Makers of network switches and routers need a shielded four-port receptacle for SFP transceivers, two ports wide and two high: a metal cage with its connectors inside. It sits on the edge of the host board and looks out through the front panel. Technicians swap modules while the equipment runs, by the module's own bail, without tools and without disturbing a neighbour. Each port needs a state light at the face, fed by the host's LEDs on the board, which stand up to 1 mm tall.

The host fits the receptacle after all soldering is done, so it must go in without heat. The board is at least 2 mm thick and starts 9 mm behind the port mouths; its hole pattern is ours to set. The host's air removes the modules' heat.

It is a middle-priced part, and cost matters at this volume. The maker stamps and moulds connectors. Its dies need slots and webs of at least 0.8 of the strip's thickness, and an equal inside bend radius.

| Item | Target or limit |
|---|---|
| Volume | 200,000 a year |
| Ports (INF-8074) | 14 x 8.95 mm; module 13.55 x 8.55, ending 47.5 behind the mouth |
| Module's card | 9.2 x 1.0, its middle 2.75 from the module's underside; 20 pads at 0.8, rows offset 0.4 |
| Connector nose | 11.2 wide, starting 38.4 behind the mouth |
| Latch post, under the module | triangular, 2.65 x 2.6, 0.65 high, its wide shoulder 2.5 behind the mouth |
| Panel opening | 29.5 x 26.15, 0.375 clear of the cage all round; panel 4.5 to 6 behind the mouth |
| Space | 70 deep, 33 wide, 29 above the board |
| Mass | 50 g at most |
| Pull on a latched module | 90 N |
| Insertion; latch release | under 40 N; under 10 N |
| Each contact | 1 A, under 35 milliohms, 500 V for a minute |
| Signals | 4.25 Gb/s, 100 ohm pairs |
| Heat; air openings | 1 W a module; 3 mm across at most |
| Temperature | -55 to +105 °C |

The designer's answer:

**What the opening leaves me**

The panel fixes most of the outside. Taking 0.375 off each side of the opening leaves a body 28.75 wide and 25.4 high. Two ports of 14 leave 0.75 for three upright walls, so the sheet is 0.25 thick. Two ports of 8.95, a floor and a roof leave a band of 7 mm between the rows. Everything that isn't a port has to live in that band.

The latches come first. If all modules went in upright, the lower row's posts would point at the board. A tongue there must dip 0.65 to let a post go, and the panel's edge is only 0.375 below the cage. So I turn the lower modules upside down. All four posts then face the band, where two tongues can dip towards each other.

The lights want the same space. A light bar over the roof would meet the panel, again with 0.375 to spare. I put clear bars in the band instead, beside the tongues, with a leg down to an LED on the board.

**Sheet that is also a spring**

The cage carries its own panel fingers, catches and latch tongues, so I want one springy sheet that needs no plating on its cut edges. Hard-rolled nickel silver does this. Tinned steel would leave bare steel at every cut.

A single wrap-round blank would have to close over the inner plates. I split the cage into an inverted U, a floor, a rear cover, a divider between the columns and a U-shaped separator in each column. The inner plates can then be put together first and the shell dropped over them. At 200,000 a year each plate suits a progressive die. Inside radii are 0.25, or 0.2 at the tabs, which is the dies' limit.

Twenty-four fingers, six on each face, are rooted near the mouth and point rearward, so the panel rides up them. They stand 0.59 proud, and the panel presses them in by 0.22. With 4.6 from root to crest, the strain is 1.5 x 0.25 x 0.22 / 4.6² = 0.39%, or about 500 MPa. That is the strip's limit, with nothing left for a tight opening, and the panel leaves little length. It stays open: the crests have to come lower, or the strip be harder, before release.

The floor's flanges lie outside the walls, to keep the ports 14 wide, and start at 7.6, behind the side fingers. The floor stops at 47.6 so that the connectors can stand on the board.

**The latch tongue**

Each tongue is 5.4 wide and is rooted 16 mm behind the mouth. Free, it is level up to its hole and stands about 0.14 into the port at the hole's front edge. The module lays it level, and the post pushes it another 0.65. Over a lever of 13.8, a deflection of 0.79 strains it by 1.5 x 0.25 x 0.79 / 13.8² = 0.16%. Rooted at 10 mm, it would reach 0.49% and take a set. The force is about 0.8 N.

A triangular hole catches the post. The webs beside it total 2.3 x 0.25 = 0.575 mm², so 90 N gives 157 MPa in plain tension. That holds only while the module keeps the tongue flat. A module can lie 0.4 off its deck, as the lower ones do by their own weight, and then pulls on the tongue at its free height. Were that 0.6, 90 N on a root modulus of 0.056 mm³ would give 960 MPa, and local yielding could start near 44 N. At 0.14 it gives 225 MPa, or about 290 with the tension. The post still reaches 0.25 past the deck's face, which is right through the sheet with 0.14 to spare.

The pull must also enter the shell behind its fingers, as a finger's root could start to yield near 11 N. So the tabs that take it stand 12 to 30 behind the mouth. The short keys between the fingers only hold the decks at their height: they have 0.3 of play at each end against the tabs' 0.1, and the separator's edges stand 0.1 off the walls there. The tabs are still one of the design's weak points. Each bears on 0.25 x 0.25 mm, so 90 N gives 360 MPa if a deck's four tabs share it, but 720 MPa if only two bear.

**Eighty contacts**

I could bend 80 loose contacts and thread them into a housing, but the longest runs about 40 mm and would be hard to keep in place. I stamp them flat from 0.2 phosphor bronze instead, four to a lead frame, and mould a 0.8 thick wafer over each frame. Ten wafers side by side give the 0.8 pitch directly. The beams step 0.2 sideways, one way over the card and the other way under it, to meet the offset pads.

The card lifts each beam by 0.385. The beam tapers from 0.9 to 0.4, and I estimate 0.8 N. The worst section is 3.4 from the contact point and 0.49 deep: 0.8 x 3.4 / (0.2 x 0.49² / 6) = 340 MPa, or about 470 MPa with the card 0.15 off its middle. Hard bronze yields at about 500, which is too close on an estimated force, so a harder temper or a slimmer beam has to be settled.

The longest contact has traces 0.6 wide. About 30 mm of trace over 0.12 mm², plus the beam and tail, comes to 30 milliohms at 0.086 milliohm-mm. Slots in the wafers leave air along the traces to bring the pairs towards 100 ohms.

Neighbouring wafers differ in one way that matters on the board: their traces step 0.4 in opposite directions at the foot. Both legs of a pair stay equally long, and the 0.46 holes lie 1.13 apart instead of 0.8.

**Going into the board without heat**

Tails and cage pins are needle-eyes that close in plated holes: tails 0.56 wide for 0.46, cage pins 1.3 for 1.05. Two plastic posts under each housing reach 3.4 down against the tails' 1.9, so they align the tails before these enter.

A tool pushes on the roof over the connectors. Two ridges on each housing meet the roof, and the housing's ceiling bears on the wafers.

Since nothing sees a soldering oven, the housings, wafers and pipe carriers can be glass-filled PBT, which costs less than LCP. The price is flow. The nose's long walls come down to about 0.77, and the plastic over the traces is only 0.3 thick. LCP is my fallback if these don't fill.

**Light through the band**

Each pipe is a polycarbonate bar, 1.6 x 2.8, with a 45 degree facet over its leg. Polycarbonate reflects fully beyond about 39 degrees, so the facet needs no coating. The leg ends 1.2 above the board, over the LED. At the front the bar widens to cover a triangular window beside the latch.

A moulded spine between the decks carries the two pipes of a column. Its wedge-shaped front leads it in and stops a tongue that is pushed too far.

**Putting it together**

Nothing is bought in. Wafers are moulded over their frames and the tie bars cut. Ten are pressed into each housing from behind, then the carrier from the front and the pipes from the sides. The separators' tabs go through the divider. The shell is sprung over them, its walls passing the outer tabs, which are bent over once the floor has snapped on. The two connectors slide in from behind on tabs turned in from the walls. The rear cover snaps on last, and two divider tabs are bent over it.

**Check against the brief**

- Volume: suits the dies and moulds; cost is not yet worked out.
- Ports: met, 14 x 8.95 between the faces.
- Card and nose: met. The slot's middle is 2.75 from the deck, with 0.15 clear above and below the card. The nose starts at 38.4 and is 11.2 wide at its root, 11.03 at its tip after draft.
- Nose height: I need 5.4, and the brief doesn't say how high the module's open end is. Real modules must be tried. If they foul, the outer wall has to get thinner, in LCP.
- Latch post: met for fit and release travel. The hole is 3.1 wide for the post's 2.65, and the spine leaves a level tongue 0.95 for its dip of 0.65, clear of its neighbour.
- Panel: met for fit, 0.375 clear, with all fingers pressed in by 0.22; their stress is still open.
- Board's edge: met. The floor's finger windows end at 7.2, ahead of the board at 9, and the first pins stand at 11.6.
- Lights: one pipe for each port, 0.2 above an LED of 1 mm; brightness is to be tested.
- Space: met at 63.6 deep over the rear tabs, and 29.9 wide and 26.0 high over the fingers.
- Mass: met, at an estimated 40 g.
- 90 N pull: missed on present estimates. The tongue's root stays at about 290 MPa, but where only two tabs bear, their edges reach the strip's 500 MPa near 62 N. How the tabs share the pull, or a broader bearing for them, has to be worked out, and the model doesn't have it yet. Separator and shell both need testing before release.
- Insertion: 20 beams x 0.8 N x about 0.8 for ramp and friction gives 13 N; to be tested with the latch.
- Latch release: met by calculation, about 0.8 N at the post.
- Contact: 30 milliohms on the longest row, to be measured with its contact resistance, for which the limit leaves 5. If that is too little, the traces must be wider. The 1 A rating is to be tested.
- 500 V: to be tested. The closest gap, between facing beams in an empty slot, is 0.3.
- Signals: estimated near 100 ohms; to be measured.
- Heat: the vents are 2 mm, within the limit for air openings. The windows left by the connector tabs are 4.2 long, over that limit of 3. Whether it covers them is a question for the buyer; if so, the tabs must be narrower. The shielding is to be tested. Module temperature is to be tested in the host's air.
- Temperature range: to be tested, above all for the pressed joints.

The press-in force is also open. The four roof ridges have only about 19 mm² of crest between them and may crush a little, so the force has to be worked out and the ridges widened if they can't carry it.

design.py (build123d, millimetres) builds the pieces and their assembly, and ends with product, the parts list, where each made piece names the folder of its shop programs. Its other words: bodies: what moves as one, the first standing still; joins: how the copies of a body hold; order: each copy with the way it comes from, and how far; show: about six seconds of the product at work; stands: false if it is held, hung or bolted down; mounted: what a wall, door or bench holds; part_of: the larger machine; limbs: a latch, tab or flap that bends as part of its piece; yearly: how many are made in a year; spec: the ratings, loads, sizes and flows of such a product.

FILE: design.py
"""Stacked 2x2 SFP cage with press-fit connectors and light pipes.

In each piece, x runs from the ports' mouth to the rear, y = 0 is the middle of the cage, a column or a wafer, and z = 0 is
the host board; only the pipe carrier has z = 0 at its own middle.
"""
from math import ceil, pi, radians, tan

from build123d import *


# Cage
T, R = 0.25, 0.25  # hard-rolled sheet, inside radius of its bends
PLAY = 0.2  # between pieces that slide or snap together
TIGHT, CRUSH = 0.03, 0.04  # by which a key or peg is larger than its hole, and a ridge is crushed
PORT_W, PORT_H = 14, 8.95  # SFP cage, INF-8074
BAND, LENGTH = 7, 63.25
PITCH = PORT_W + T
HEIGHT = 2 * (T + PORT_H) + BAND
MID = HEIGHT / 2
ROOF = HEIGHT - T / 2
WALL_END = LENGTH - T - R
SIDES = (-1, 1)
COLUMNS = [s * PITCH / 2 for s in SIDES]
DECKS = [MID + s * (BAND - T) / 2 for s in SIDES]

# Vents; a row is (height or y, first x, count)
VENT, VENT_PITCH, LANE = 2, 9, 4
VENT_A = 12.2
VENT_B = VENT_A + VENT_PITCH / 2
OUTER, INNER, LOW = 10, 6, 4.1
WALL_VENTS = [(MID + INNER, VENT_B, 4), (MID, VENT_A, 6), (LOW, VENT_B, 5)]
SIDE_VENTS = {-1: [(MID + OUTER, VENT_A, 4), (MID - INNER, VENT_A + VENT_PITCH, 5)],
              1: [(MID + OUTER, VENT_A, 5), (MID - INNER, VENT_A + VENT_PITCH, 4)]}
ROOF_VENTS = [(y + d, VENT_B if d else VENT_A, 5 if d else 6) for y in COLUMNS for d in (-LANE, 0, LANE)]
DIVIDER_VENTS = [(MID + z, 10.2, 4) for z in (OUTER, -INNER)] + [(MID + z, 5.7, 5) for z in (INNER, -OUTER)]
DECK_VENTS = [(s * LANE, VENT_B + VENT_PITCH, 2) for s in SIDES] + [(0, VENT_A + 2 * VENT_PITCH, 1)]
COVER_VENT_Z = 13.4

# Tongues cut from the sheet: EMI fingers, catches, rails and latches.
# Each is its centre line (along, out) from the root, its width, its window's length, and the gap at each side.
FINGER_ROOT, FINGER_W, FINGER_L, STUB_L = 0.8, 1, 6.4, 0.7  # fingers point away from the panel; a stub stays at the window's far end
FINGER = ([(0, 0), (0.4, 0), (4.6, 0.6), (5.3, 0.4)], FINGER_W, FINGER_L, 0.45)  # an INF-8074 bezel, 0.375 off the wall, presses it in by 0.2
FINGER_Y = [y + d for y in COLUMNS for d in (-LANE, 0, LANE)]
FINGER_Z = [MID + s * z for s in SIDES for z in (1.75, INNER, OUTER)]
CATCH_W, CATCH_L = 1.4, 1.5
CATCH = ([(0, 0), (0.3, 0), (CATCH_L, 0.3)], CATCH_W, CATCH_L + 0.3, 0.2)  # its end stands square before the window's edge
CATCH_HOLE_W, CATCH_HOLE_AT = CATCH_W + 2 * PLAY, CATCH_L / 2 + PLAY / 2  # the window that takes a catch; its middle from the root
RAIL_W, RAIL_REACH, RAIL_RISE = 3.4, 1.1, 0.5  # tabs turned in to carry the housings
RAIL = ([(0, 0), (RAIL_RISE, 0), (RAIL_RISE, RAIL_REACH)], RAIL_W, 2.5, 0.4)
RAIL_X, RAIL_Z = (50.8, 56.9), (16.5, 20.1)
RAILS = {-1: list(zip(RAIL_X, RAIL_Z[::-1])), 1: list(zip(RAIL_X, RAIL_Z))}
LATCH_W, LATCH_GAP, LATCH_RISE = 5.4, 0.25, 0.15  # a low rise keeps a module's pull in line with the root
LATCH_ROOT, LATCH_DIP = 16, 3.7  # the dip, in degrees, clears the module's post of 0.65 by 0.1
LATCH = ([(0, 0), (9, 0), (LATCH_ROOT - 1.7, LATCH_RISE), (LATCH_ROOT - 0.95, LATCH_RISE - 0.87)], LATCH_W, LATCH_ROOT, LATCH_GAP)  # level up to its hole; the tip leads the post in
LATCH_HOLE = [(2.2, -1.55), (2.7, -1.55), (6.3, 0), (2.7, 1.55), (2.2, 1.55)]  # SFP latch post, 2.65 x 2.6 at x = 2.5

# Press-fit pins: length, neck, width over the eye, length of the swelling, tip
PIN_L, SHOULDER = 3.4, 1.6
PIN = (PIN_L, 0.8, 1.3, 2.4, 0.3)  # for plated holes of 1.05 in a board of 2 or more
TAIL = (1.9, 0.34, 0.56, 1.4, 0.08)  # for plated holes of 0.46
PIN_X = [11.6 + 8.1 * i for i in range(5)]

# Tabs that pass through a slot; those that come out on the cage's outside are bent over
SLOT, TAB_R, TAB_RISE, TAB_LAP = T + 0.1, 0.8 * T, 1.7 * T, 1
TAB_OUT = TAB_RISE + TAB_LAP - (2 - pi / 2) * (TAB_R + T / 2)  # a tab's length before it is bent
DECK_TABS = {-1: [(15.4, 2.1), (29.9, 1.7)], 1: [(12, 2.1), (26.2, 1.7)]}  # (x, width) at each edge of a deck
DECK_KEY, KEY_W = {-1: 4.8, 1: 2.6}, 1.2  # short tabs that stay straight, with play lengthwise: the others take a module's pull
ROOF_TABS, ROOF_TAB_W = (12, 33, 54), 2
REAR_TABS, REAR_TAB_W = (MID - INNER, MID + INNER), 3

# Floor, rear cover, separator
FLANGE_X, FLOOR_END, FLANGE_H, EAR_W, EAR_H = 7.6, 47.6, 3, 4.4, 4.1
EARS, EAR_CATCH_Z = (11.6, 23.7, 39.6), 1.5
COVER_X, MITRE, COVER_CATCH_X, NOTCH = 59, 3, 60.1, 2.2
COVER_CATCH_Z = (MID - 6.5, MID + 6.5)
ARROW_Y, ARROW_W, ARROW_H, FACE_NOTCH, EDGE_NOTCH = 5.1, 2.5, 2.8, 1.4, 2.8

# Connector: SFP nose and card slot, INF-8074
NOSE_X, NOSE_W, NOSE_H = 38.4, 11.2, 5.4
CARD_W, CARD_H, CARD_DEPTH, CARD_Z = 9.4, 1.3, 6, 2.75
CARDS = [MID + s * (BAND / 2 + CARD_Z) for s in SIDES]  # the slots' middles, from the deck's face on which the module's underside rests
CONTACT_PITCH, WAFERS = 0.8, 10
WAFER_Y = [(i - (WAFERS - 1) / 2) * CONTACT_PITCH for i in range(WAFERS)]
ROWS = [(z, s) for z in CARDS for s in SIDES]  # (slot, side of the card), from the lowest row up
FRONT, BACK = 48, LENGTH - T - 0.05  # the housing's front and the wafers' back; a latched module ends at 47.5
BODY_END = BACK - 0.5  # the wafers stand out of the housing, which keeps the vestige of its gate off the cover
BODY_W, BODY_H, DRAFT = 13.8, HEIGHT - T - 0.15, 0.5
POSTS, POST_D, POST_L = [(54.3, 5.7), (60.8, -5.7)], 1.5, PIN_L  # for plain holes of 1.55
ROOM_X, ROOM_H = NOSE_X + 1.1, 3.6  # the room of the beams
SHUT_OFF = 3  # lean of that room's sides along the card slot, where the mould's halves shut on each other
RIB = [(0, -0.25), (0.7, -0.25), (1.1, -0.12), (1.1, 0.12), (0.7, 0.25), (0, 0.25)]  # between two beams; short, so that it fills
RIDGE_W, RIDGE_H = (0.5, 0.2), 0.4  # a ridge's level crest, at its two ends
PAD_Y, CRUSH_Z = (-3, 3), (1.6, 21.5)  # ridges that bear on the roof, and that squeeze the stack of wafers

# Wafers and contacts
WAFER_X, WAFER_Z = 50.5, (0.8, 23)
PEG_L, LEAD = 2.2, 0.15  # length of all keys and pegs; chamfer of keys and seats
WAFER_KEYS, WAFER_KEY_H = [(1.4, MID + 2.7), (3.2, MID - 2.7)], 1  # heights, by kind: each key has a slot of its own
CONTACT_T, JOG = 0.2, CONTACT_PITCH / 4  # strip of CuSn4: the longest contact has 30 milliohms
TRACE_W = (0.4, 0.5, 0.6, 0.6)  # by row: the more of it lies in air slots, the wider, for 100 ohms to a pair
AIR_W, AIR_L, BRIDGE = 1.2, 6, 0.8
BEAM_Z, ROOT_W, TIP_W = 1.05, 0.9, 0.4  # the card of 1.0 lifts each tapered beam by 0.39, with 0.8 N
BEAM_TIP = [(43.5, BEAM_Z), (43, BEAM_Z), (41.3, 0.26), (39.8, 0.88)]  # (x, height over the slot's middle)
TAIL_X, TAIL_PITCH, STAGGER = 54.1, 2.2, 0.8
FOOT_Z, CORNER_CUT = (1.2, 2), 1  # the step to the tail, which locks it in the plastic; the bevel of a trace's corner

# Light pipes and their carrier
PIPE_Y, PIPE_W, PIPE_H, LEG_X, LED_ROOM, HEAD_L = 5.2, 1.6, ARROW_H, 49.6, 1.2, 12
PEG_X, PEG_D, PEG_LEAD, BOSS_D = (17, 35), 1.5, 0.3, 3.4
PEG_FLOAT = 0.25  # each way in the front peg's slot: two mouldings scatter, and grow unlike in heat
SPINE_T, SPINE_H, TENON_H = 2, BAND - 2 * T - PLAY, 2.6
SPINE_X, SPINE_TIP_H = 3, 4.6  # its wedge leads it in between the decks, and stops a latch that is pushed too far

FROM_X = (Align.MIN, Align.CENTER, Align.CENTER)
CORNER = (Align.MIN, Align.MIN)
UPWARD = (Align.CENTER, Align.MIN)


def wall(y):
    """The upright plane at y, sketched in x and z."""
    return Plane.XZ.offset(-y)


def section(path, width=T, radius=R):
    """A band along a centre line, rounded at each corner."""
    with BuildSketch() as band:
        with BuildLine():
            if len(path) > 2:
                FilletPolyline(*path, radius=radius + width / 2)
            else:
                Line(*path)
        trace(line_width=width)
    return band.sketch


def strip(path, width, radius=R):
    """A strip of the cage's sheet, bent along a centre line of (x, z)."""
    with BuildPart() as part:
        with BuildSketch(Plane.XZ):
            add(section(path, T, radius))
        extrude(amount=width / 2, both=True)
    return part.part


def lance(tongue, roots, along, out):
    """Cuts a window at each root in the piece being built, and forms a tongue in it."""
    path, width, window, gap = tongue
    with Locations(*[Plane(root, along, out).location for root in roots]):
        Box(window, width + 2 * gap, 2 * T, align=FROM_X, mode=Mode.SUBTRACT)
        add(strip(path, width))


def fingers(places, out):
    """EMI fingers at each (y, z) of the piece being built."""
    lance(FINGER, [(FINGER_ROOT, y, z) for y, z in places], (1, 0, 0), out)
    with Locations(*[Plane((FINGER_ROOT + FINGER_L - STUB_L, y, z), (1, 0, 0), out).location for y, z in places]):
        Box(STUB_L, FINGER_W, T, align=FROM_X)


def tabs(roots, width, along, over, bent):
    """Adds tabs that pass through one sheet and, once bent over the slot's edge, lie along its far face."""
    path = [(0, 0), (TAB_RISE, 0), (TAB_RISE, TAB_LAP)] if bent else [(0, 0), (TAB_OUT, 0)]
    with Locations(*[Plane(root, along, over).location for root in roots]):
        add(strip(path, width, TAB_R))


def vents(rows):
    """Round vents in the sketch being built."""
    with Locations(*[(x + i * VENT_PITCH, v) for v, x, count in rows for i in range(count)]):
        Circle(VENT / 2)


def needle(length, neck, width, swell, tip):
    """A needle-eye pin that hangs from the origin. Its neck parts into two bowed legs, so that nothing solid is as wide as the hole."""
    top, middle, bottom = [-neck / 4 - share * swell for share in (0, 0.5, 1)]
    with BuildSketch() as eye:
        with BuildLine():
            ThreePointArc((0, top), ((width - neck) / 2, middle), (0, bottom))
            mirror(about=Plane.YZ)
        make_face()
        fillet(eye.vertices(), (width - neck) / 6)
    with BuildSketch() as pin:
        with BuildLine():
            Polyline((0, 0), (neck / 2, 0), (neck / 2, top))
            ThreePointArc((neck / 2, top), (width / 2, middle), (neck / 2, bottom))
            Polyline((neck / 2, bottom), (tip / 2, -length), (0, -length))
            mirror(about=Plane.YZ)
        make_face()
        add(eye.sketch, mode=Mode.SUBTRACT)
    return pin.sketch


def pins(places):
    """Cage pins in the sketch being built, each under a shoulder that stops on the board."""
    with Locations(*[(u, 0) for u in places]):
        Rectangle(SHOULDER, T + R, align=UPWARD)
        add(needle(*PIN))


def deck_slots(side):
    """Slots in the sketch being built, for the tabs at one edge of a separator."""
    for x, width in [*DECK_TABS[side], (DECK_KEY[side], KEY_W + 2 * PLAY)]:
        with Locations(*[(x, z) for z in DECKS]):
            Rectangle(width + PLAY, SLOT)


def rails(side, y):
    """Turns in the two tabs that carry one side of a housing."""
    lance(RAIL, [(x, y, z - RAIL_RISE) for x, z in RAILS[side]], (0, 0, 1), (0, -side, 0))


def make_shell():
    """Roof and side walls."""
    window_x = COVER_CATCH_X + CATCH_HOLE_AT
    with BuildPart() as shell:
        with BuildSketch(Plane.YZ):
            add(section([(-PITCH, 0), (-PITCH, ROOF), (PITCH, ROOF), (PITCH, 0)]))
        extrude(amount=WALL_END)
        for s in SIDES:
            with BuildSketch(wall(s * PITCH)):
                vents(WALL_VENTS + SIDE_VENTS[s])
                deck_slots(s)
                with Locations((FLANGE_X - PLAY, 0)):  # room for the floor's bend
                    Rectangle(FLOOR_END - FLANGE_X + 2 * PLAY, T + R, align=CORNER)
                with Locations(*[(window_x, z) for z in COVER_CATCH_Z]):  # under the cover
                    Rectangle(CATCH_L, CATCH_HOLE_W)
            extrude(amount=T, both=True, mode=Mode.SUBTRACT)
            with BuildSketch(wall(s * PITCH)):
                pins(PIN_X)
                with Locations((WALL_END, MID)):  # key for the cover
                    Rectangle(2 * (T + R), NOTCH - PLAY)
            extrude(amount=T / 2, both=True)
            fingers([(s * PITCH, z) for z in FINGER_Z], (0, s, 0))
            lance(CATCH, [(x, s * PITCH, EAR_CATCH_Z) for x in EARS], (0, 0, 1), (0, s, 0))
            rails(s, s * PITCH)
        with BuildSketch(Plane.XY.offset(ROOF)):
            vents(ROOF_VENTS)
            with Locations(*[(x, 0) for x in ROOF_TABS]):
                Rectangle(ROOF_TAB_W + PLAY, SLOT)
            with Locations(*[(window_x, y) for y in COLUMNS]):  # under the cover
                Rectangle(CATCH_L, CATCH_HOLE_W)
        extrude(amount=T, both=True, mode=Mode.SUBTRACT)
        with Locations((WALL_END, 0, ROOF)):
            Box(T + R, NOTCH - PLAY, T, align=FROM_X)
        fingers([(y, ROOF) for y in FINGER_Y], (0, 0, 1))
    return shell.part


def make_floor():
    """Its flanges lie outside the walls, and their ears snap over the walls' catches."""
    y = PITCH + T
    with BuildPart() as floor:
        with BuildSketch(Plane.YZ.offset(FLANGE_X)):
            add(section([(-y, FLANGE_H), (-y, T / 2), (y, T / 2), (y, FLANGE_H)]))
        extrude(amount=FLOOR_END - FLANGE_X)
        with Locations((0, 0, T / 2)):
            Box(FLANGE_X, 2 * PITCH - T, T, align=FROM_X)
        for s in SIDES:
            with BuildSketch(wall(s * y)):
                with Locations(*[(x, EAR_H - 1) for x in EARS]):
                    RectangleRounded(EAR_W, 2, 0.3)
            extrude(amount=T / 2, both=True)
            with Locations(*[(x, s * y, EAR_CATCH_Z + CATCH_HOLE_AT) for x in EARS]):
                Box(CATCH_HOLE_W, 2 * T, CATCH_L, mode=Mode.SUBTRACT)
            with Locations(*[(x, s * y, 0) for x in PIN_X]):  # the walls' pins pass through the bend
                Box(SHOULDER + 2 * PLAY, 1.2, 1.8, mode=Mode.SUBTRACT)
        with Locations(*[(x, 0, 0) for x in PIN_X]):
            Box(SHOULDER + PLAY, SLOT, 1, mode=Mode.SUBTRACT)
        fingers([(y, T / 2) for y in FINGER_Y], (0, 0, -1))
    return floor.part


def make_cover():
    """Catches in its flanges drop into the shell's windows."""
    x, y, top = LENGTH - T / 2, PITCH + T, ROOF + T
    half, high = PITCH - T, HEIGHT - R - T / 2  # where the flanges end, short of the corners
    with BuildPart() as cover:
        with BuildSketch():
            add(section([(COVER_X, -y), (x, -y), (x, y), (COVER_X, y)]))
        extrude(amount=high)
        with BuildSketch(Plane.XZ):
            add(section([(x, MID), (x, top), (COVER_X, top)]))
        extrude(amount=half, both=True)
        with BuildSketch(Plane.YZ.offset(x)):
            pins(FINGER_Y)
        extrude(amount=T / 2, both=True)
        with BuildSketch(Plane.YZ.offset(x)):
            for column in COLUMNS:
                with Locations((column, COVER_VENT_Z)):
                    with GridLocations(2 * LANE, 2 * LANE, 2, 3):
                        Circle(VENT / 2)
                    with GridLocations(0, 2 * LANE, 1, 2):
                        Circle(VENT / 2)
            with Locations(*[(0, z) for z in REAR_TABS]):
                Rectangle(SLOT, REAR_TAB_W + PLAY)
        extrude(amount=T, both=True, mode=Mode.SUBTRACT)
        for s in SIDES:  # mitres
            for plane, edge, way in ((wall(s * y), high, 1), (Plane.XY.offset(top), s * half, s)):
                with BuildSketch(plane):
                    Polygon(*[(COVER_X, edge - way * MITRE), (WALL_END - T, edge), (COVER_X, edge)][::way], align=None)
                extrude(amount=T / 2, both=True, mode=Mode.SUBTRACT)
            lance(CATCH, [(COVER_CATCH_X, s * y, z) for z in COVER_CATCH_Z], (1, 0, 0), (0, -s, 0))
        lance(CATCH, [(COVER_CATCH_X, column, top) for column in COLUMNS], (1, 0, 0), (0, 0, -1))
        with Locations(*[(x, s * y, MID) for s in SIDES], Location((x, 0, top), (90, 0, 0))):  # for the shell's keys
            Box(1, 1, NOTCH, mode=Mode.SUBTRACT)
    return cover.part


def make_divider(bent=True):
    """The wall between the columns; its tabs are bent over the roof and the rear cover."""
    with BuildPart() as divider:
        with BuildSketch(Plane.XZ):
            Rectangle(LENGTH - T, HEIGHT - T, align=CORNER)
            Rectangle(FLOOR_END + PLAY, T, align=CORNER, mode=Mode.SUBTRACT)
            pins(PIN_X)
        extrude(amount=T / 2, both=True)
        with BuildSketch(Plane.XZ):
            vents(DIVIDER_VENTS)
            for s in SIDES:
                deck_slots(s)
        extrude(amount=T, both=True, mode=Mode.SUBTRACT)
        for s in SIDES:
            rails(s, 0)
        tabs([(x, 0, HEIGHT - T) for x in ROOF_TABS], ROOF_TAB_W, (0, 0, 1), (0, -1, 0), bent)
        tabs([(LENGTH - T, 0, z) for z in REAR_TABS], REAR_TAB_W, (1, 0, 0), (0, -1, 0), bent)
    return divider.part


def make_separator(outside=0):
    """Face, decks and latches of one column. The tabs on the side named are bent down over the shell's wall; 0 gives the blank."""
    end = NOSE_X - 2 * PLAY
    with BuildPart() as separator:
        with BuildSketch(Plane.XZ):
            add(section([(end, DECKS[0]), (T / 2, DECKS[0]), (T / 2, DECKS[1]), (end, DECKS[1])]))
        extrude(amount=PORT_W / 2, both=True)
        with BuildSketch(Plane.YZ):
            for s in SIDES:
                with Locations(Location((s * ARROW_Y, MID), 90 + s * 90)):
                    Polygon((-ARROW_W / 2, -ARROW_H / 2), (ARROW_W / 2, -ARROW_H / 2), (0, ARROW_H / 2), align=None)
                with Locations((0, MID + s * BAND / 2)):
                    Rectangle(LATCH_W + 2 * LATCH_GAP, 2 * FACE_NOTCH)
                with Locations((s * PORT_W / 2, MID)):
                    Rectangle(2 * T, EDGE_NOTCH)
        extrude(amount=T + R, mode=Mode.SUBTRACT)
        for s, z in zip(SIDES, DECKS):
            lance(LATCH, [(LATCH_ROOT, 0, z)], (-1, 0, 0), (0, 0, s))
        with BuildSketch():
            fillet(Polygon(*LATCH_HOLE, align=None).vertices(), T)
            vents(DECK_VENTS)
            with Locations(*[(0, s * PORT_W / 2) for s in SIDES]):  # beside the fingers, the edges stand off the walls
                Rectangle(2 * FLANGE_X, PLAY)
            for s in SIDES:  # room for the neighbour's tabs
                for x, width in DECK_TABS[-s]:
                    with Locations((x, s * PORT_W / 2)):
                        Rectangle(width + 2 * PLAY, 2 * TAB_OUT)
        extrude(amount=HEIGHT, mode=Mode.SUBTRACT)
        for s in SIDES:
            for x, width in DECK_TABS[s]:
                tabs([(x, s * PORT_W / 2, z) for z in DECKS], width, (0, s, 0), (0, 0, -1), s == outside)
            with Locations(*[(DECK_KEY[s], s * PORT_W / 2, z) for z in DECKS]):
                Box(KEY_W, 2 * T, T)
    return separator.part


def ridge(plane, wide, narrow):
    """A narrow rib whose crest lies level in the plane, from one x to the other; its flanks have the draft."""
    with BuildPart() as rib:
        with BuildSketch(plane):
            Polygon((wide, -RIDGE_W[0] / 2), (narrow, -RIDGE_W[1] / 2), (narrow, RIDGE_W[1] / 2), (wide, RIDGE_W[0] / 2), align=None)
        extrude(amount=RIDGE_H, dir=-plane.z_dir, taper=-45)
    return rib.part


def beam_room():
    """The room of one port's beams. Its sides lean as far as the card slot opens into them, and run out to the rear with the usual draft."""
    slot_end = NOSE_X + CARD_DEPTH
    with BuildPart() as room:
        with BuildSketch(Plane.YZ.offset(ROOM_X)):
            Rectangle(WAFERS * CONTACT_PITCH, ROOM_H)
        extrude(amount=slot_end - ROOM_X)
        for axis, angle in ((Axis.Y, SHUT_OFF), (Axis.Z, DRAFT)):
            draft(room.faces().filter_by(axis), Plane.YZ.offset(ROOM_X), -angle)
        extrude(room.faces().sort_by(Axis.X)[-1], BODY_END - slot_end, taper=-DRAFT)
    return room.part

def wafer_room():
    """The hollow of a housing: a pocket for the wafers, a room for the beams in each nose, and slots for the keys and the tenon."""
    stack = WAFERS * CONTACT_PITCH
    with BuildPart() as room:
        with BuildSketch(Plane.YZ.offset(WAFER_X)):
            Rectangle(stack + PLAY, 2 * WAFER_Z[1])
        extrude(amount=BODY_END - WAFER_X, taper=-DRAFT)
        split(bisect_by=Plane.XY)
        add([ridge(Plane((0, s * (stack / 2 - CRUSH), z), (1, 0, 0), (0, -s, 0)), WAFER_X, BODY_END - 2 * RIDGE_H) for s in SIDES for z in CRUSH_Z], mode=Mode.SUBTRACT)
        with Locations(*[(0, 0, z) for z in CARDS]):
            add(beam_room())
        with BuildSketch(Plane.YZ.offset(WAFER_X)):
            with Locations(*[(y, z) for i, y in enumerate(WAFER_Y) for z in WAFER_KEYS[i % 2]]):
                Rectangle(CONTACT_PITCH, WAFER_KEY_H - TIGHT)
            with Locations((0, MID)):
                Rectangle(SPINE_T - TIGHT, TENON_H - TIGHT)
        extrude(amount=FRONT - WAFER_X)
    return room.part

def make_housing():
    """Two SFP noses on a hollow body. The modules stop short of it, with their shoulders on the cage's mouth."""
    channel_end, groove_end = RAIL_X[1] + RAIL_W / 2 + PLAY / 2, LEG_X + PIPE_H + PLAY / 2
    with BuildPart() as housing:
        with BuildSketch(Plane.YZ.offset(BODY_END)):
            RectangleRounded(BODY_W, 2 * BODY_H, 0.6)
        extrude(amount=FRONT - BODY_END, taper=DRAFT)
        split(bisect_by=Plane.XY)
        add([ridge(Plane((0, y, HEIGHT - T), (1, 0, 0), (0, 0, 1)), BODY_END, FRONT + 2 * RIDGE_H) for y in PAD_Y])
        split(bisect_by=Plane.YZ.offset(BODY_END), keep=Keep.BOTTOM)
        with BuildSketch(Plane.YZ.offset(FRONT)):
            with Locations(*[(0, MID + s * (BAND / 2 + NOSE_H / 2)) for s in SIDES]):
                Rectangle(NOSE_W, NOSE_H)
        extrude(amount=NOSE_X - FRONT, taper=DRAFT)
        add(wafer_room(), mode=Mode.SUBTRACT)
        for z, s in ROWS:  # a comb keeps the tips of each row apart
            with BuildSketch(Plane.XY.offset(z + s * (CARD_H / 2 + 0.1))):
                with Locations(*[(ROOM_X, y - s * JOG) for y in WAFER_Y]):
                    Polygon(*RIB, align=None)
            extrude(amount=s * (ROOM_H - CARD_H) / 2)
        with BuildSketch(Plane.YZ.offset(NOSE_X + CARD_DEPTH)):  # card slots
            with Locations(*[(0, z) for z in CARDS]):
                Rectangle(CARD_W, CARD_H)
        extrude(amount=-CARD_DEPTH, taper=-DRAFT, mode=Mode.SUBTRACT)
        with BuildSketch(Plane.YZ.offset(NOSE_X)):  # their funnels
            with Locations(*[(0, z) for z in CARDS]):
                Rectangle(CARD_W + 0.7, CARD_H + 1)
        extrude(amount=0.9, taper=30, mode=Mode.SUBTRACT)
        with BuildSketch(Plane.YZ.offset(channel_end)):  # channels for the cage's tabs
            with Locations(*[(s * PITCH / 2, sum(RAIL_Z) / 2) for s in SIDES]):
                Rectangle(2 * (RAIL_REACH + PLAY), RAIL_Z[1] - RAIL_Z[0] + T + 2 * PLAY)
        extrude(amount=FRONT - channel_end, taper=-DRAFT, mode=Mode.SUBTRACT)
        groove_y = [s * (PIPE_Y + PIPE_W) for s in SIDES]
        with BuildSketch(Plane.YZ.offset(groove_end)):  # grooves for the pipes
            with Locations(*[(y, MID) for y in groove_y]):
                Rectangle(2 * PIPE_W + 0.1, PIPE_H + PLAY)
        extrude(amount=FRONT - groove_end, taper=-DRAFT, mode=Mode.SUBTRACT)
        with BuildSketch(Plane.XY.offset(MID)):  # and for their legs
            with Locations(*[(LEG_X + PIPE_H / 2, y) for y in groove_y]):
                Rectangle(PIPE_H + PLAY, 2 * PIPE_W + 0.1)
        extrude(amount=-MID, taper=-DRAFT, mode=Mode.SUBTRACT)
        with BuildSketch():
            with Locations(*POSTS):
                Circle(POST_D / 2)
        extrude(amount=-POST_L, taper=DRAFT)
        fillet(housing.edges().group_by(Axis.Z)[0], 0.5)
    return housing.part


def route(kind, row):
    """A trace's centre line, from the board to its beam. Both kinds run side by side and step opposite ways at the foot, so a pair's legs are equally long."""
    (z, s), x = ROWS[row], TAIL_X + row * TAIL_PITCH
    tail, beam = x + SIDES[kind] * STAGGER / 2, z + s * BEAM_Z
    return [(tail, 0), (tail, FOOT_Z[0]), (x, FOOT_Z[1]), (x, beam - CORNER_CUT), (x - CORNER_CUT, beam), (WAFER_X, beam)]


def jog(side):
    """A contact's middle, seen from above. The beam steps aside to its pad: the card's two rows are offset by half a pitch."""
    return [(BACK, 0), (WAFER_X - 0.8, 0), (WAFER_X - 2, side * JOG), (NOSE_X, side * JOG)]  # INF-8074: seen from the mouth, the upper row lies to the left


def make_contact(kind, row):
    """Tail, trace and spring beam in one."""
    (z, s), path = ROWS[row], route(kind, row)
    beam, neck = z + s * BEAM_Z, BEAM_TIP[0][0]
    with BuildPart() as contact:
        with BuildSketch(Plane.XZ):
            add(section(path, TRACE_W[row], 0.3))
            Polygon((neck, beam + TIP_W / 2), (neck, beam - TIP_W / 2), (WAFER_X, beam - ROOT_W / 2), (WAFER_X, beam + ROOT_W / 2), align=None)
            with Locations(path[-1]):  # the root keeps its depth into the plastic
                Rectangle(BRIDGE, ROOT_W, align=FROM_X[:2])
            add(section([(u, z + s * h) for u, h in BEAM_TIP], TIP_W, 0.4))
            with Locations(path[0]):
                add(needle(*TAIL))
        extrude(amount=1, both=True)
        with BuildSketch():
            add(section(jog(s), CONTACT_T, 3 * CONTACT_T))
        extrude(amount=HEIGHT, both=True, mode=Mode.INTERSECT)
    return contact.part


def air_slots(start, end):
    """Cuts slots along a straight run of a trace in the sketch being built, with a bridge between each two."""
    run = Vector(end) - Vector(start)
    count = ceil(run.length / AIR_L)
    with Locations(*[Vector(start) + run * (i + 0.5) / count for i in range(count)]):
        RectangleRounded(run.length / count - BRIDGE, AIR_W, 0.2, rotation=90 * bool(run.Y), mode=Mode.SUBTRACT)


def make_wafer(kind):
    """A plate moulded over four contacts, one of each row; the mould grips them in the air slots."""
    low, high = WAFER_Z
    with BuildPart() as wafer:
        with BuildSketch(Plane.XZ):  # its top follows the pocket's draft, and takes the force that presses the tails in
            Polygon((WAFER_X, low), (BACK, low), (BACK, high + (BACK - WAFER_X) * tan(radians(DRAFT))), (WAFER_X, high), align=None)
            with Locations(*[(WAFER_X, z) for z in WAFER_KEYS[kind]]):
                Rectangle(2 * PEG_L, WAFER_KEY_H)
            for row in range(len(ROWS)):
                foot, rise, turn, (x, z) = route(kind, row)[2:]
                air_slots(foot, rise)
                if row:
                    air_slots(turn, (x + 1.5 * BRIDGE, z))
        extrude(amount=CONTACT_PITCH / 2, both=True)
        chamfer(wafer.edges().group_by(Axis.X)[0], LEAD)
        add([make_contact(kind, row) for row in range(len(ROWS))], mode=Mode.SUBTRACT)
    return wafer.part


def make_pipe(side):
    """Leads the light of an LED on the host board to one triangle of the separator; two pegs are pressed into the carrier."""
    low, high, front, rear = MID - PIPE_H / 2, MID + PIPE_H / 2, T + 2 * PLAY, LEG_X + PIPE_H
    outer, inner = PIPE_Y + PIPE_W, ARROW_Y - ARROW_W / 2
    with BuildPart() as pipe:
        with BuildSketch(wall(outer)):  # the 45 degree facet turns the light forward
            Polygon((front, low), (LEG_X, low), (LEG_X, LED_ROOM), (rear, LED_ROOM), (rear, low), (LEG_X, high), (front, high), align=None)
        extrude(amount=outer - inner, taper=2 * DRAFT)
        with BuildSketch():  # the head widens to its window
            Polygon((front, inner), (rear, inner), (rear, PIPE_Y), (HEAD_L, PIPE_Y), align=None)
        extrude(amount=HEIGHT, mode=Mode.SUBTRACT)
        with BuildSketch(wall(PIPE_Y)):
            with Locations(*[(x, MID) for x in PEG_X]):
                Circle((PEG_D + TIGHT) / 2)
        extrude(amount=PEG_L)
        chamfer(pipe.edges().group_by(Axis.Y)[0], PEG_LEAD)
    return pipe.part if side > 0 else mirror(pipe.part, Plane.XZ)


def peg_seats(width):
    """A slot at a pipe's front peg and a round at its rear one, in the sketch being built: the rear peg alone sets the pipe lengthwise."""
    with Locations((PEG_X[0], 0)):
        SlotCenterToCenter(2 * PEG_FLOAT, width)
    with Locations((PEG_X[1], 0)):
        Circle(width / 2)


def make_carrier():
    """A spine between the decks, pressed into the housing by its tenon, with bosses for the two pipes of a column."""
    with BuildPart() as carrier:
        with BuildSketch(Plane.XZ):
            Polygon((SPINE_X, 0), (FRONT, 0), (FRONT, SPINE_H / 2), (LATCH_ROOT + 1, SPINE_H / 2), (SPINE_X, SPINE_TIP_H / 2), align=None)
            mirror(about=Plane.XZ)
        extrude(amount=SPINE_T / 2, both=True, taper=DRAFT)
        with Locations((FRONT, 0, 0)):
            Box(2 * PEG_L, SPINE_T, TENON_H)
        chamfer(carrier.edges().group_by(Axis.X)[-1], LEAD)
        with BuildSketch(Plane.XZ):
            peg_seats(BOSS_D)
        extrude(amount=PIPE_Y, both=True, taper=DRAFT)
        for s in SIDES:
            with BuildSketch(wall(s * PIPE_Y)):
                peg_seats(PEG_D)
            extrude(amount=s * (PIPE_Y - SPINE_T / 2), mode=Mode.SUBTRACT)
            chamfer([edge for tip in carrier.faces().group_by(Axis.Y)[::s][-1] for edge in tip.inner_wires().edges()], LEAD)
    return carrier.part


if __name__ == "__main__":
    board = Location((0, 0, PIN_L))
    columns = [board * Location((0, y, 0)) for y in COLUMNS]
    stacks = [[column * Location((0, y, 0)) for column in columns for y in WAFER_Y[kind::2]] for kind in (0, 1)]
    housing, carrier = make_housing(), make_carrier()
    pipe = {s: make_pipe(s) for s in SIDES}
    wafer = [make_wafer(kind) for kind in (0, 1)]
    contact = [[make_contact(kind, row) for row in range(len(ROWS))] for kind in (0, 1)]
    assembly = Compound(children=[
        board * make_shell(),  # Shell-1
        board * make_floor(),  # Floor-1
        board * make_cover(),  # Rear cover-1
        board * make_divider(),  # Divider-1
        columns[0] * make_separator(-1),  # Right separator-1
        columns[1] * make_separator(1),  # Left separator-1
        *[place * housing for place in columns],  # Connector housing
        *[place * wafer[0] for place in stacks[0]],  # Wafer A
        *[place * wafer[1] for place in stacks[1]],  # Wafer B
        *[place * contact[0][0] for place in stacks[0]],  # Contact A1
        *[place * contact[0][1] for place in stacks[0]],  # Contact A2
        *[place * contact[0][2] for place in stacks[0]],  # Contact A3
        *[place * contact[0][3] for place in stacks[0]],  # Contact A4
        *[place * contact[1][0] for place in stacks[1]],  # Contact B1
        *[place * contact[1][1] for place in stacks[1]],  # Contact B2
        *[place * contact[1][2] for place in stacks[1]],  # Contact B3
        *[place * contact[1][3] for place in stacks[1]],  # Contact B4
        *[place * pipe[-1] for place in columns],  # Right light pipe
        *[place * pipe[1] for place in columns],  # Left light pipe
        *[place * Location((0, 0, MID)) * carrier for place in columns],  # Pipe carrier
    ])


def pieces(names, material, finish, **more):
    return {name: {"folder": name.lower().replace(" ", "_"), "material": material, "finish": finish, **more} for name in names}


def wafer_group(kind, n):
    """The four contacts are one lead frame, whose tie bars are cut once the wafer is moulded over it."""
    contacts = [f"Contact {kind}{row + 1}-{n}" for row in range(len(ROWS))]
    return {"group": f"wafer {kind}{n}", "steps": [
        {"put": contacts},
        {"put": [f"Wafer {kind}-{n}"], "from": [0, 1, 0], "travel": 3}]}


def connector_group(n):
    """Wafers, carrier and pipes are pressed home, and the connector goes into the cage as one."""
    wafers = [f"@wafer {'AB'[i % 2]}{(n - 1) * WAFERS // 2 + i // 2 + 1}" for i in range(WAFERS)]
    return {"group": f"connector {n}", "steps": [
        {"put": [f"Connector housing-{n}"]},
        *[{"put": [name], "from": [1, 0, 0], "travel": 25} for name in wafers],
        {"put": [f"Pipe carrier-{n}"], "from": [-1, 0, 0], "travel": 14},
        {"put": [f"Right light pipe-{n}"], "from": [0, -1, 0], "travel": 6},
        {"put": [f"Left light pipe-{n}"], "from": [0, 1, 0], "travel": 6}]}


SEPARATORS = {"right": ("Right separator-1", COLUMNS[0]), "left": ("Left separator-1", COLUMNS[1])}
WAFER_COPIES = [(kind, n + 1) for kind in "AB" for n in range(WAFERS)]
LATCHES = [{"name": f"{level} {column} latch", "of": copy,
            "box": [[T + 0.1, -LATCH_W / 2 - 0.1, z - 1], [LATCH_ROOT, LATCH_W / 2 + 0.1, z + 1]],
            "at": [LATCH_ROOT, y, z + PIN_L], "axis": [0, -s, 0], "range": [0, LATCH_DIP]}
           for column, (copy, y) in SEPARATORS.items() for level, s, z in zip(("lower", "upper"), SIDES, DECKS)]

product = {
    "name": "2x2 SFP cage with connectors and light pipes",
    "yearly": 200000,
    "pieces": {
        **pieces(["Shell", "Floor", "Rear cover"], "nickel silver", "nickel silver"),
        **pieces(["Divider", "Right separator", "Left separator"], "nickel silver", "nickel silver", set=True),
        **pieces(["Connector housing", "Pipe carrier"], "PBT-GF30 V0", "black plastic"),
        **pieces(["Wafer A", "Wafer B"], "PBT-GF30 V0", "black plastic"),
        **pieces([f"Contact {kind}{row}" for kind in "AB" for row in "1234"], "phosphor bronze", "tin", flexible=True),  # gold on the beams
        **pieces(["Right light pipe", "Left light pipe"], "PC", "clear")},
    "bodies": {"cage": ["Shell-1"]},
    "joins": [
        ["Floor-1", "Shell-1", "snap"], ["Rear cover-1", "Shell-1", "snap"],
        ["Divider-1", "Shell-1", "stake"], ["Divider-1", "Rear cover-1", "stake"],  # tabs bent over, not upset
        *[[copy, "Shell-1", "stake"] for copy, _ in SEPARATORS.values()],  # tabs bent over, not upset
        *[[f"Wafer {kind}-{n}", f"Connector housing-{1 + (n > WAFERS // 2)}", "press"] for kind, n in WAFER_COPIES],
        *[[f"{name}-{n}", f"Pipe carrier-{n}", "press"] for name in ("Connector housing", "Right light pipe", "Left light pipe") for n in (1, 2)],
        *[[f"Wafer {kind}-{n}", f"Contact {kind}{row}-{n}", "overmould"] for kind, n in WAFER_COPIES for row in "1234"]],
    "limbs": LATCHES,
    "order": [
        *[wafer_group(kind, n) for kind, n in WAFER_COPIES], connector_group(1), connector_group(2),
        {"put": ["Divider-1"]},
        {"put": ["Right separator-1"], "from": [0, -1, 0], "travel": 10},
        {"put": ["Left separator-1"], "from": [0, 1, 0], "travel": 10},
        {"put": ["Shell-1"], "from": [0, 0, 1], "travel": 32},  # its walls are sprung apart to pass the separators' tabs
        {"put": ["Floor-1"], "from": [0, 0, -1], "travel": 10},
        {"put": ["@connector 1"], "from": [1, 0, 0], "travel": 66},
        {"put": ["@connector 2"], "from": [1, 0, 0], "travel": 66},
        {"put": ["Rear cover-1"], "from": [1, 0, 0], "travel": 10}],
    "show": [step for latch in LATCHES for step in ({"move": {latch["name"]: LATCH_DIP}, "seconds": 0.9}, {"move": {latch["name"]: 0}, "seconds": 0.4})]
    + [{"light": True, "seconds": 1}],  # the pipes only pass on the light of the host's LEDs
    "stands": False, "part_of": "network switch",
    "mounted": ["Shell-1", "Divider-1", "Rear cover-1"],  # by their pins; the board also holds the 80 tails and four posts
    "spec": {
        "mates": [["Shell-1", "SFP cage"]], "size": [LENGTH, 30, None], "grams": 40,
        "volts": 3.3, "watts": 4, "air": {"in": [-1, 0, 0], "watts": 4, "rise": 15},  # passed to four modules of 1 W; the cage uses none
        "amps": {"Contact A4-1": 1},  # every contact's rating, on the longest row
        "loads": [{"on": "Right separator-1", "newtons": 90, "way": [-1, 0, 0],  # a pull on a latched module, at the front edge of the tongue's hole
                   "at": [LATCH_HOLE[0][0], COLUMNS[0], DECKS[1] + LATCH_RISE + PIN_L]}]},
}
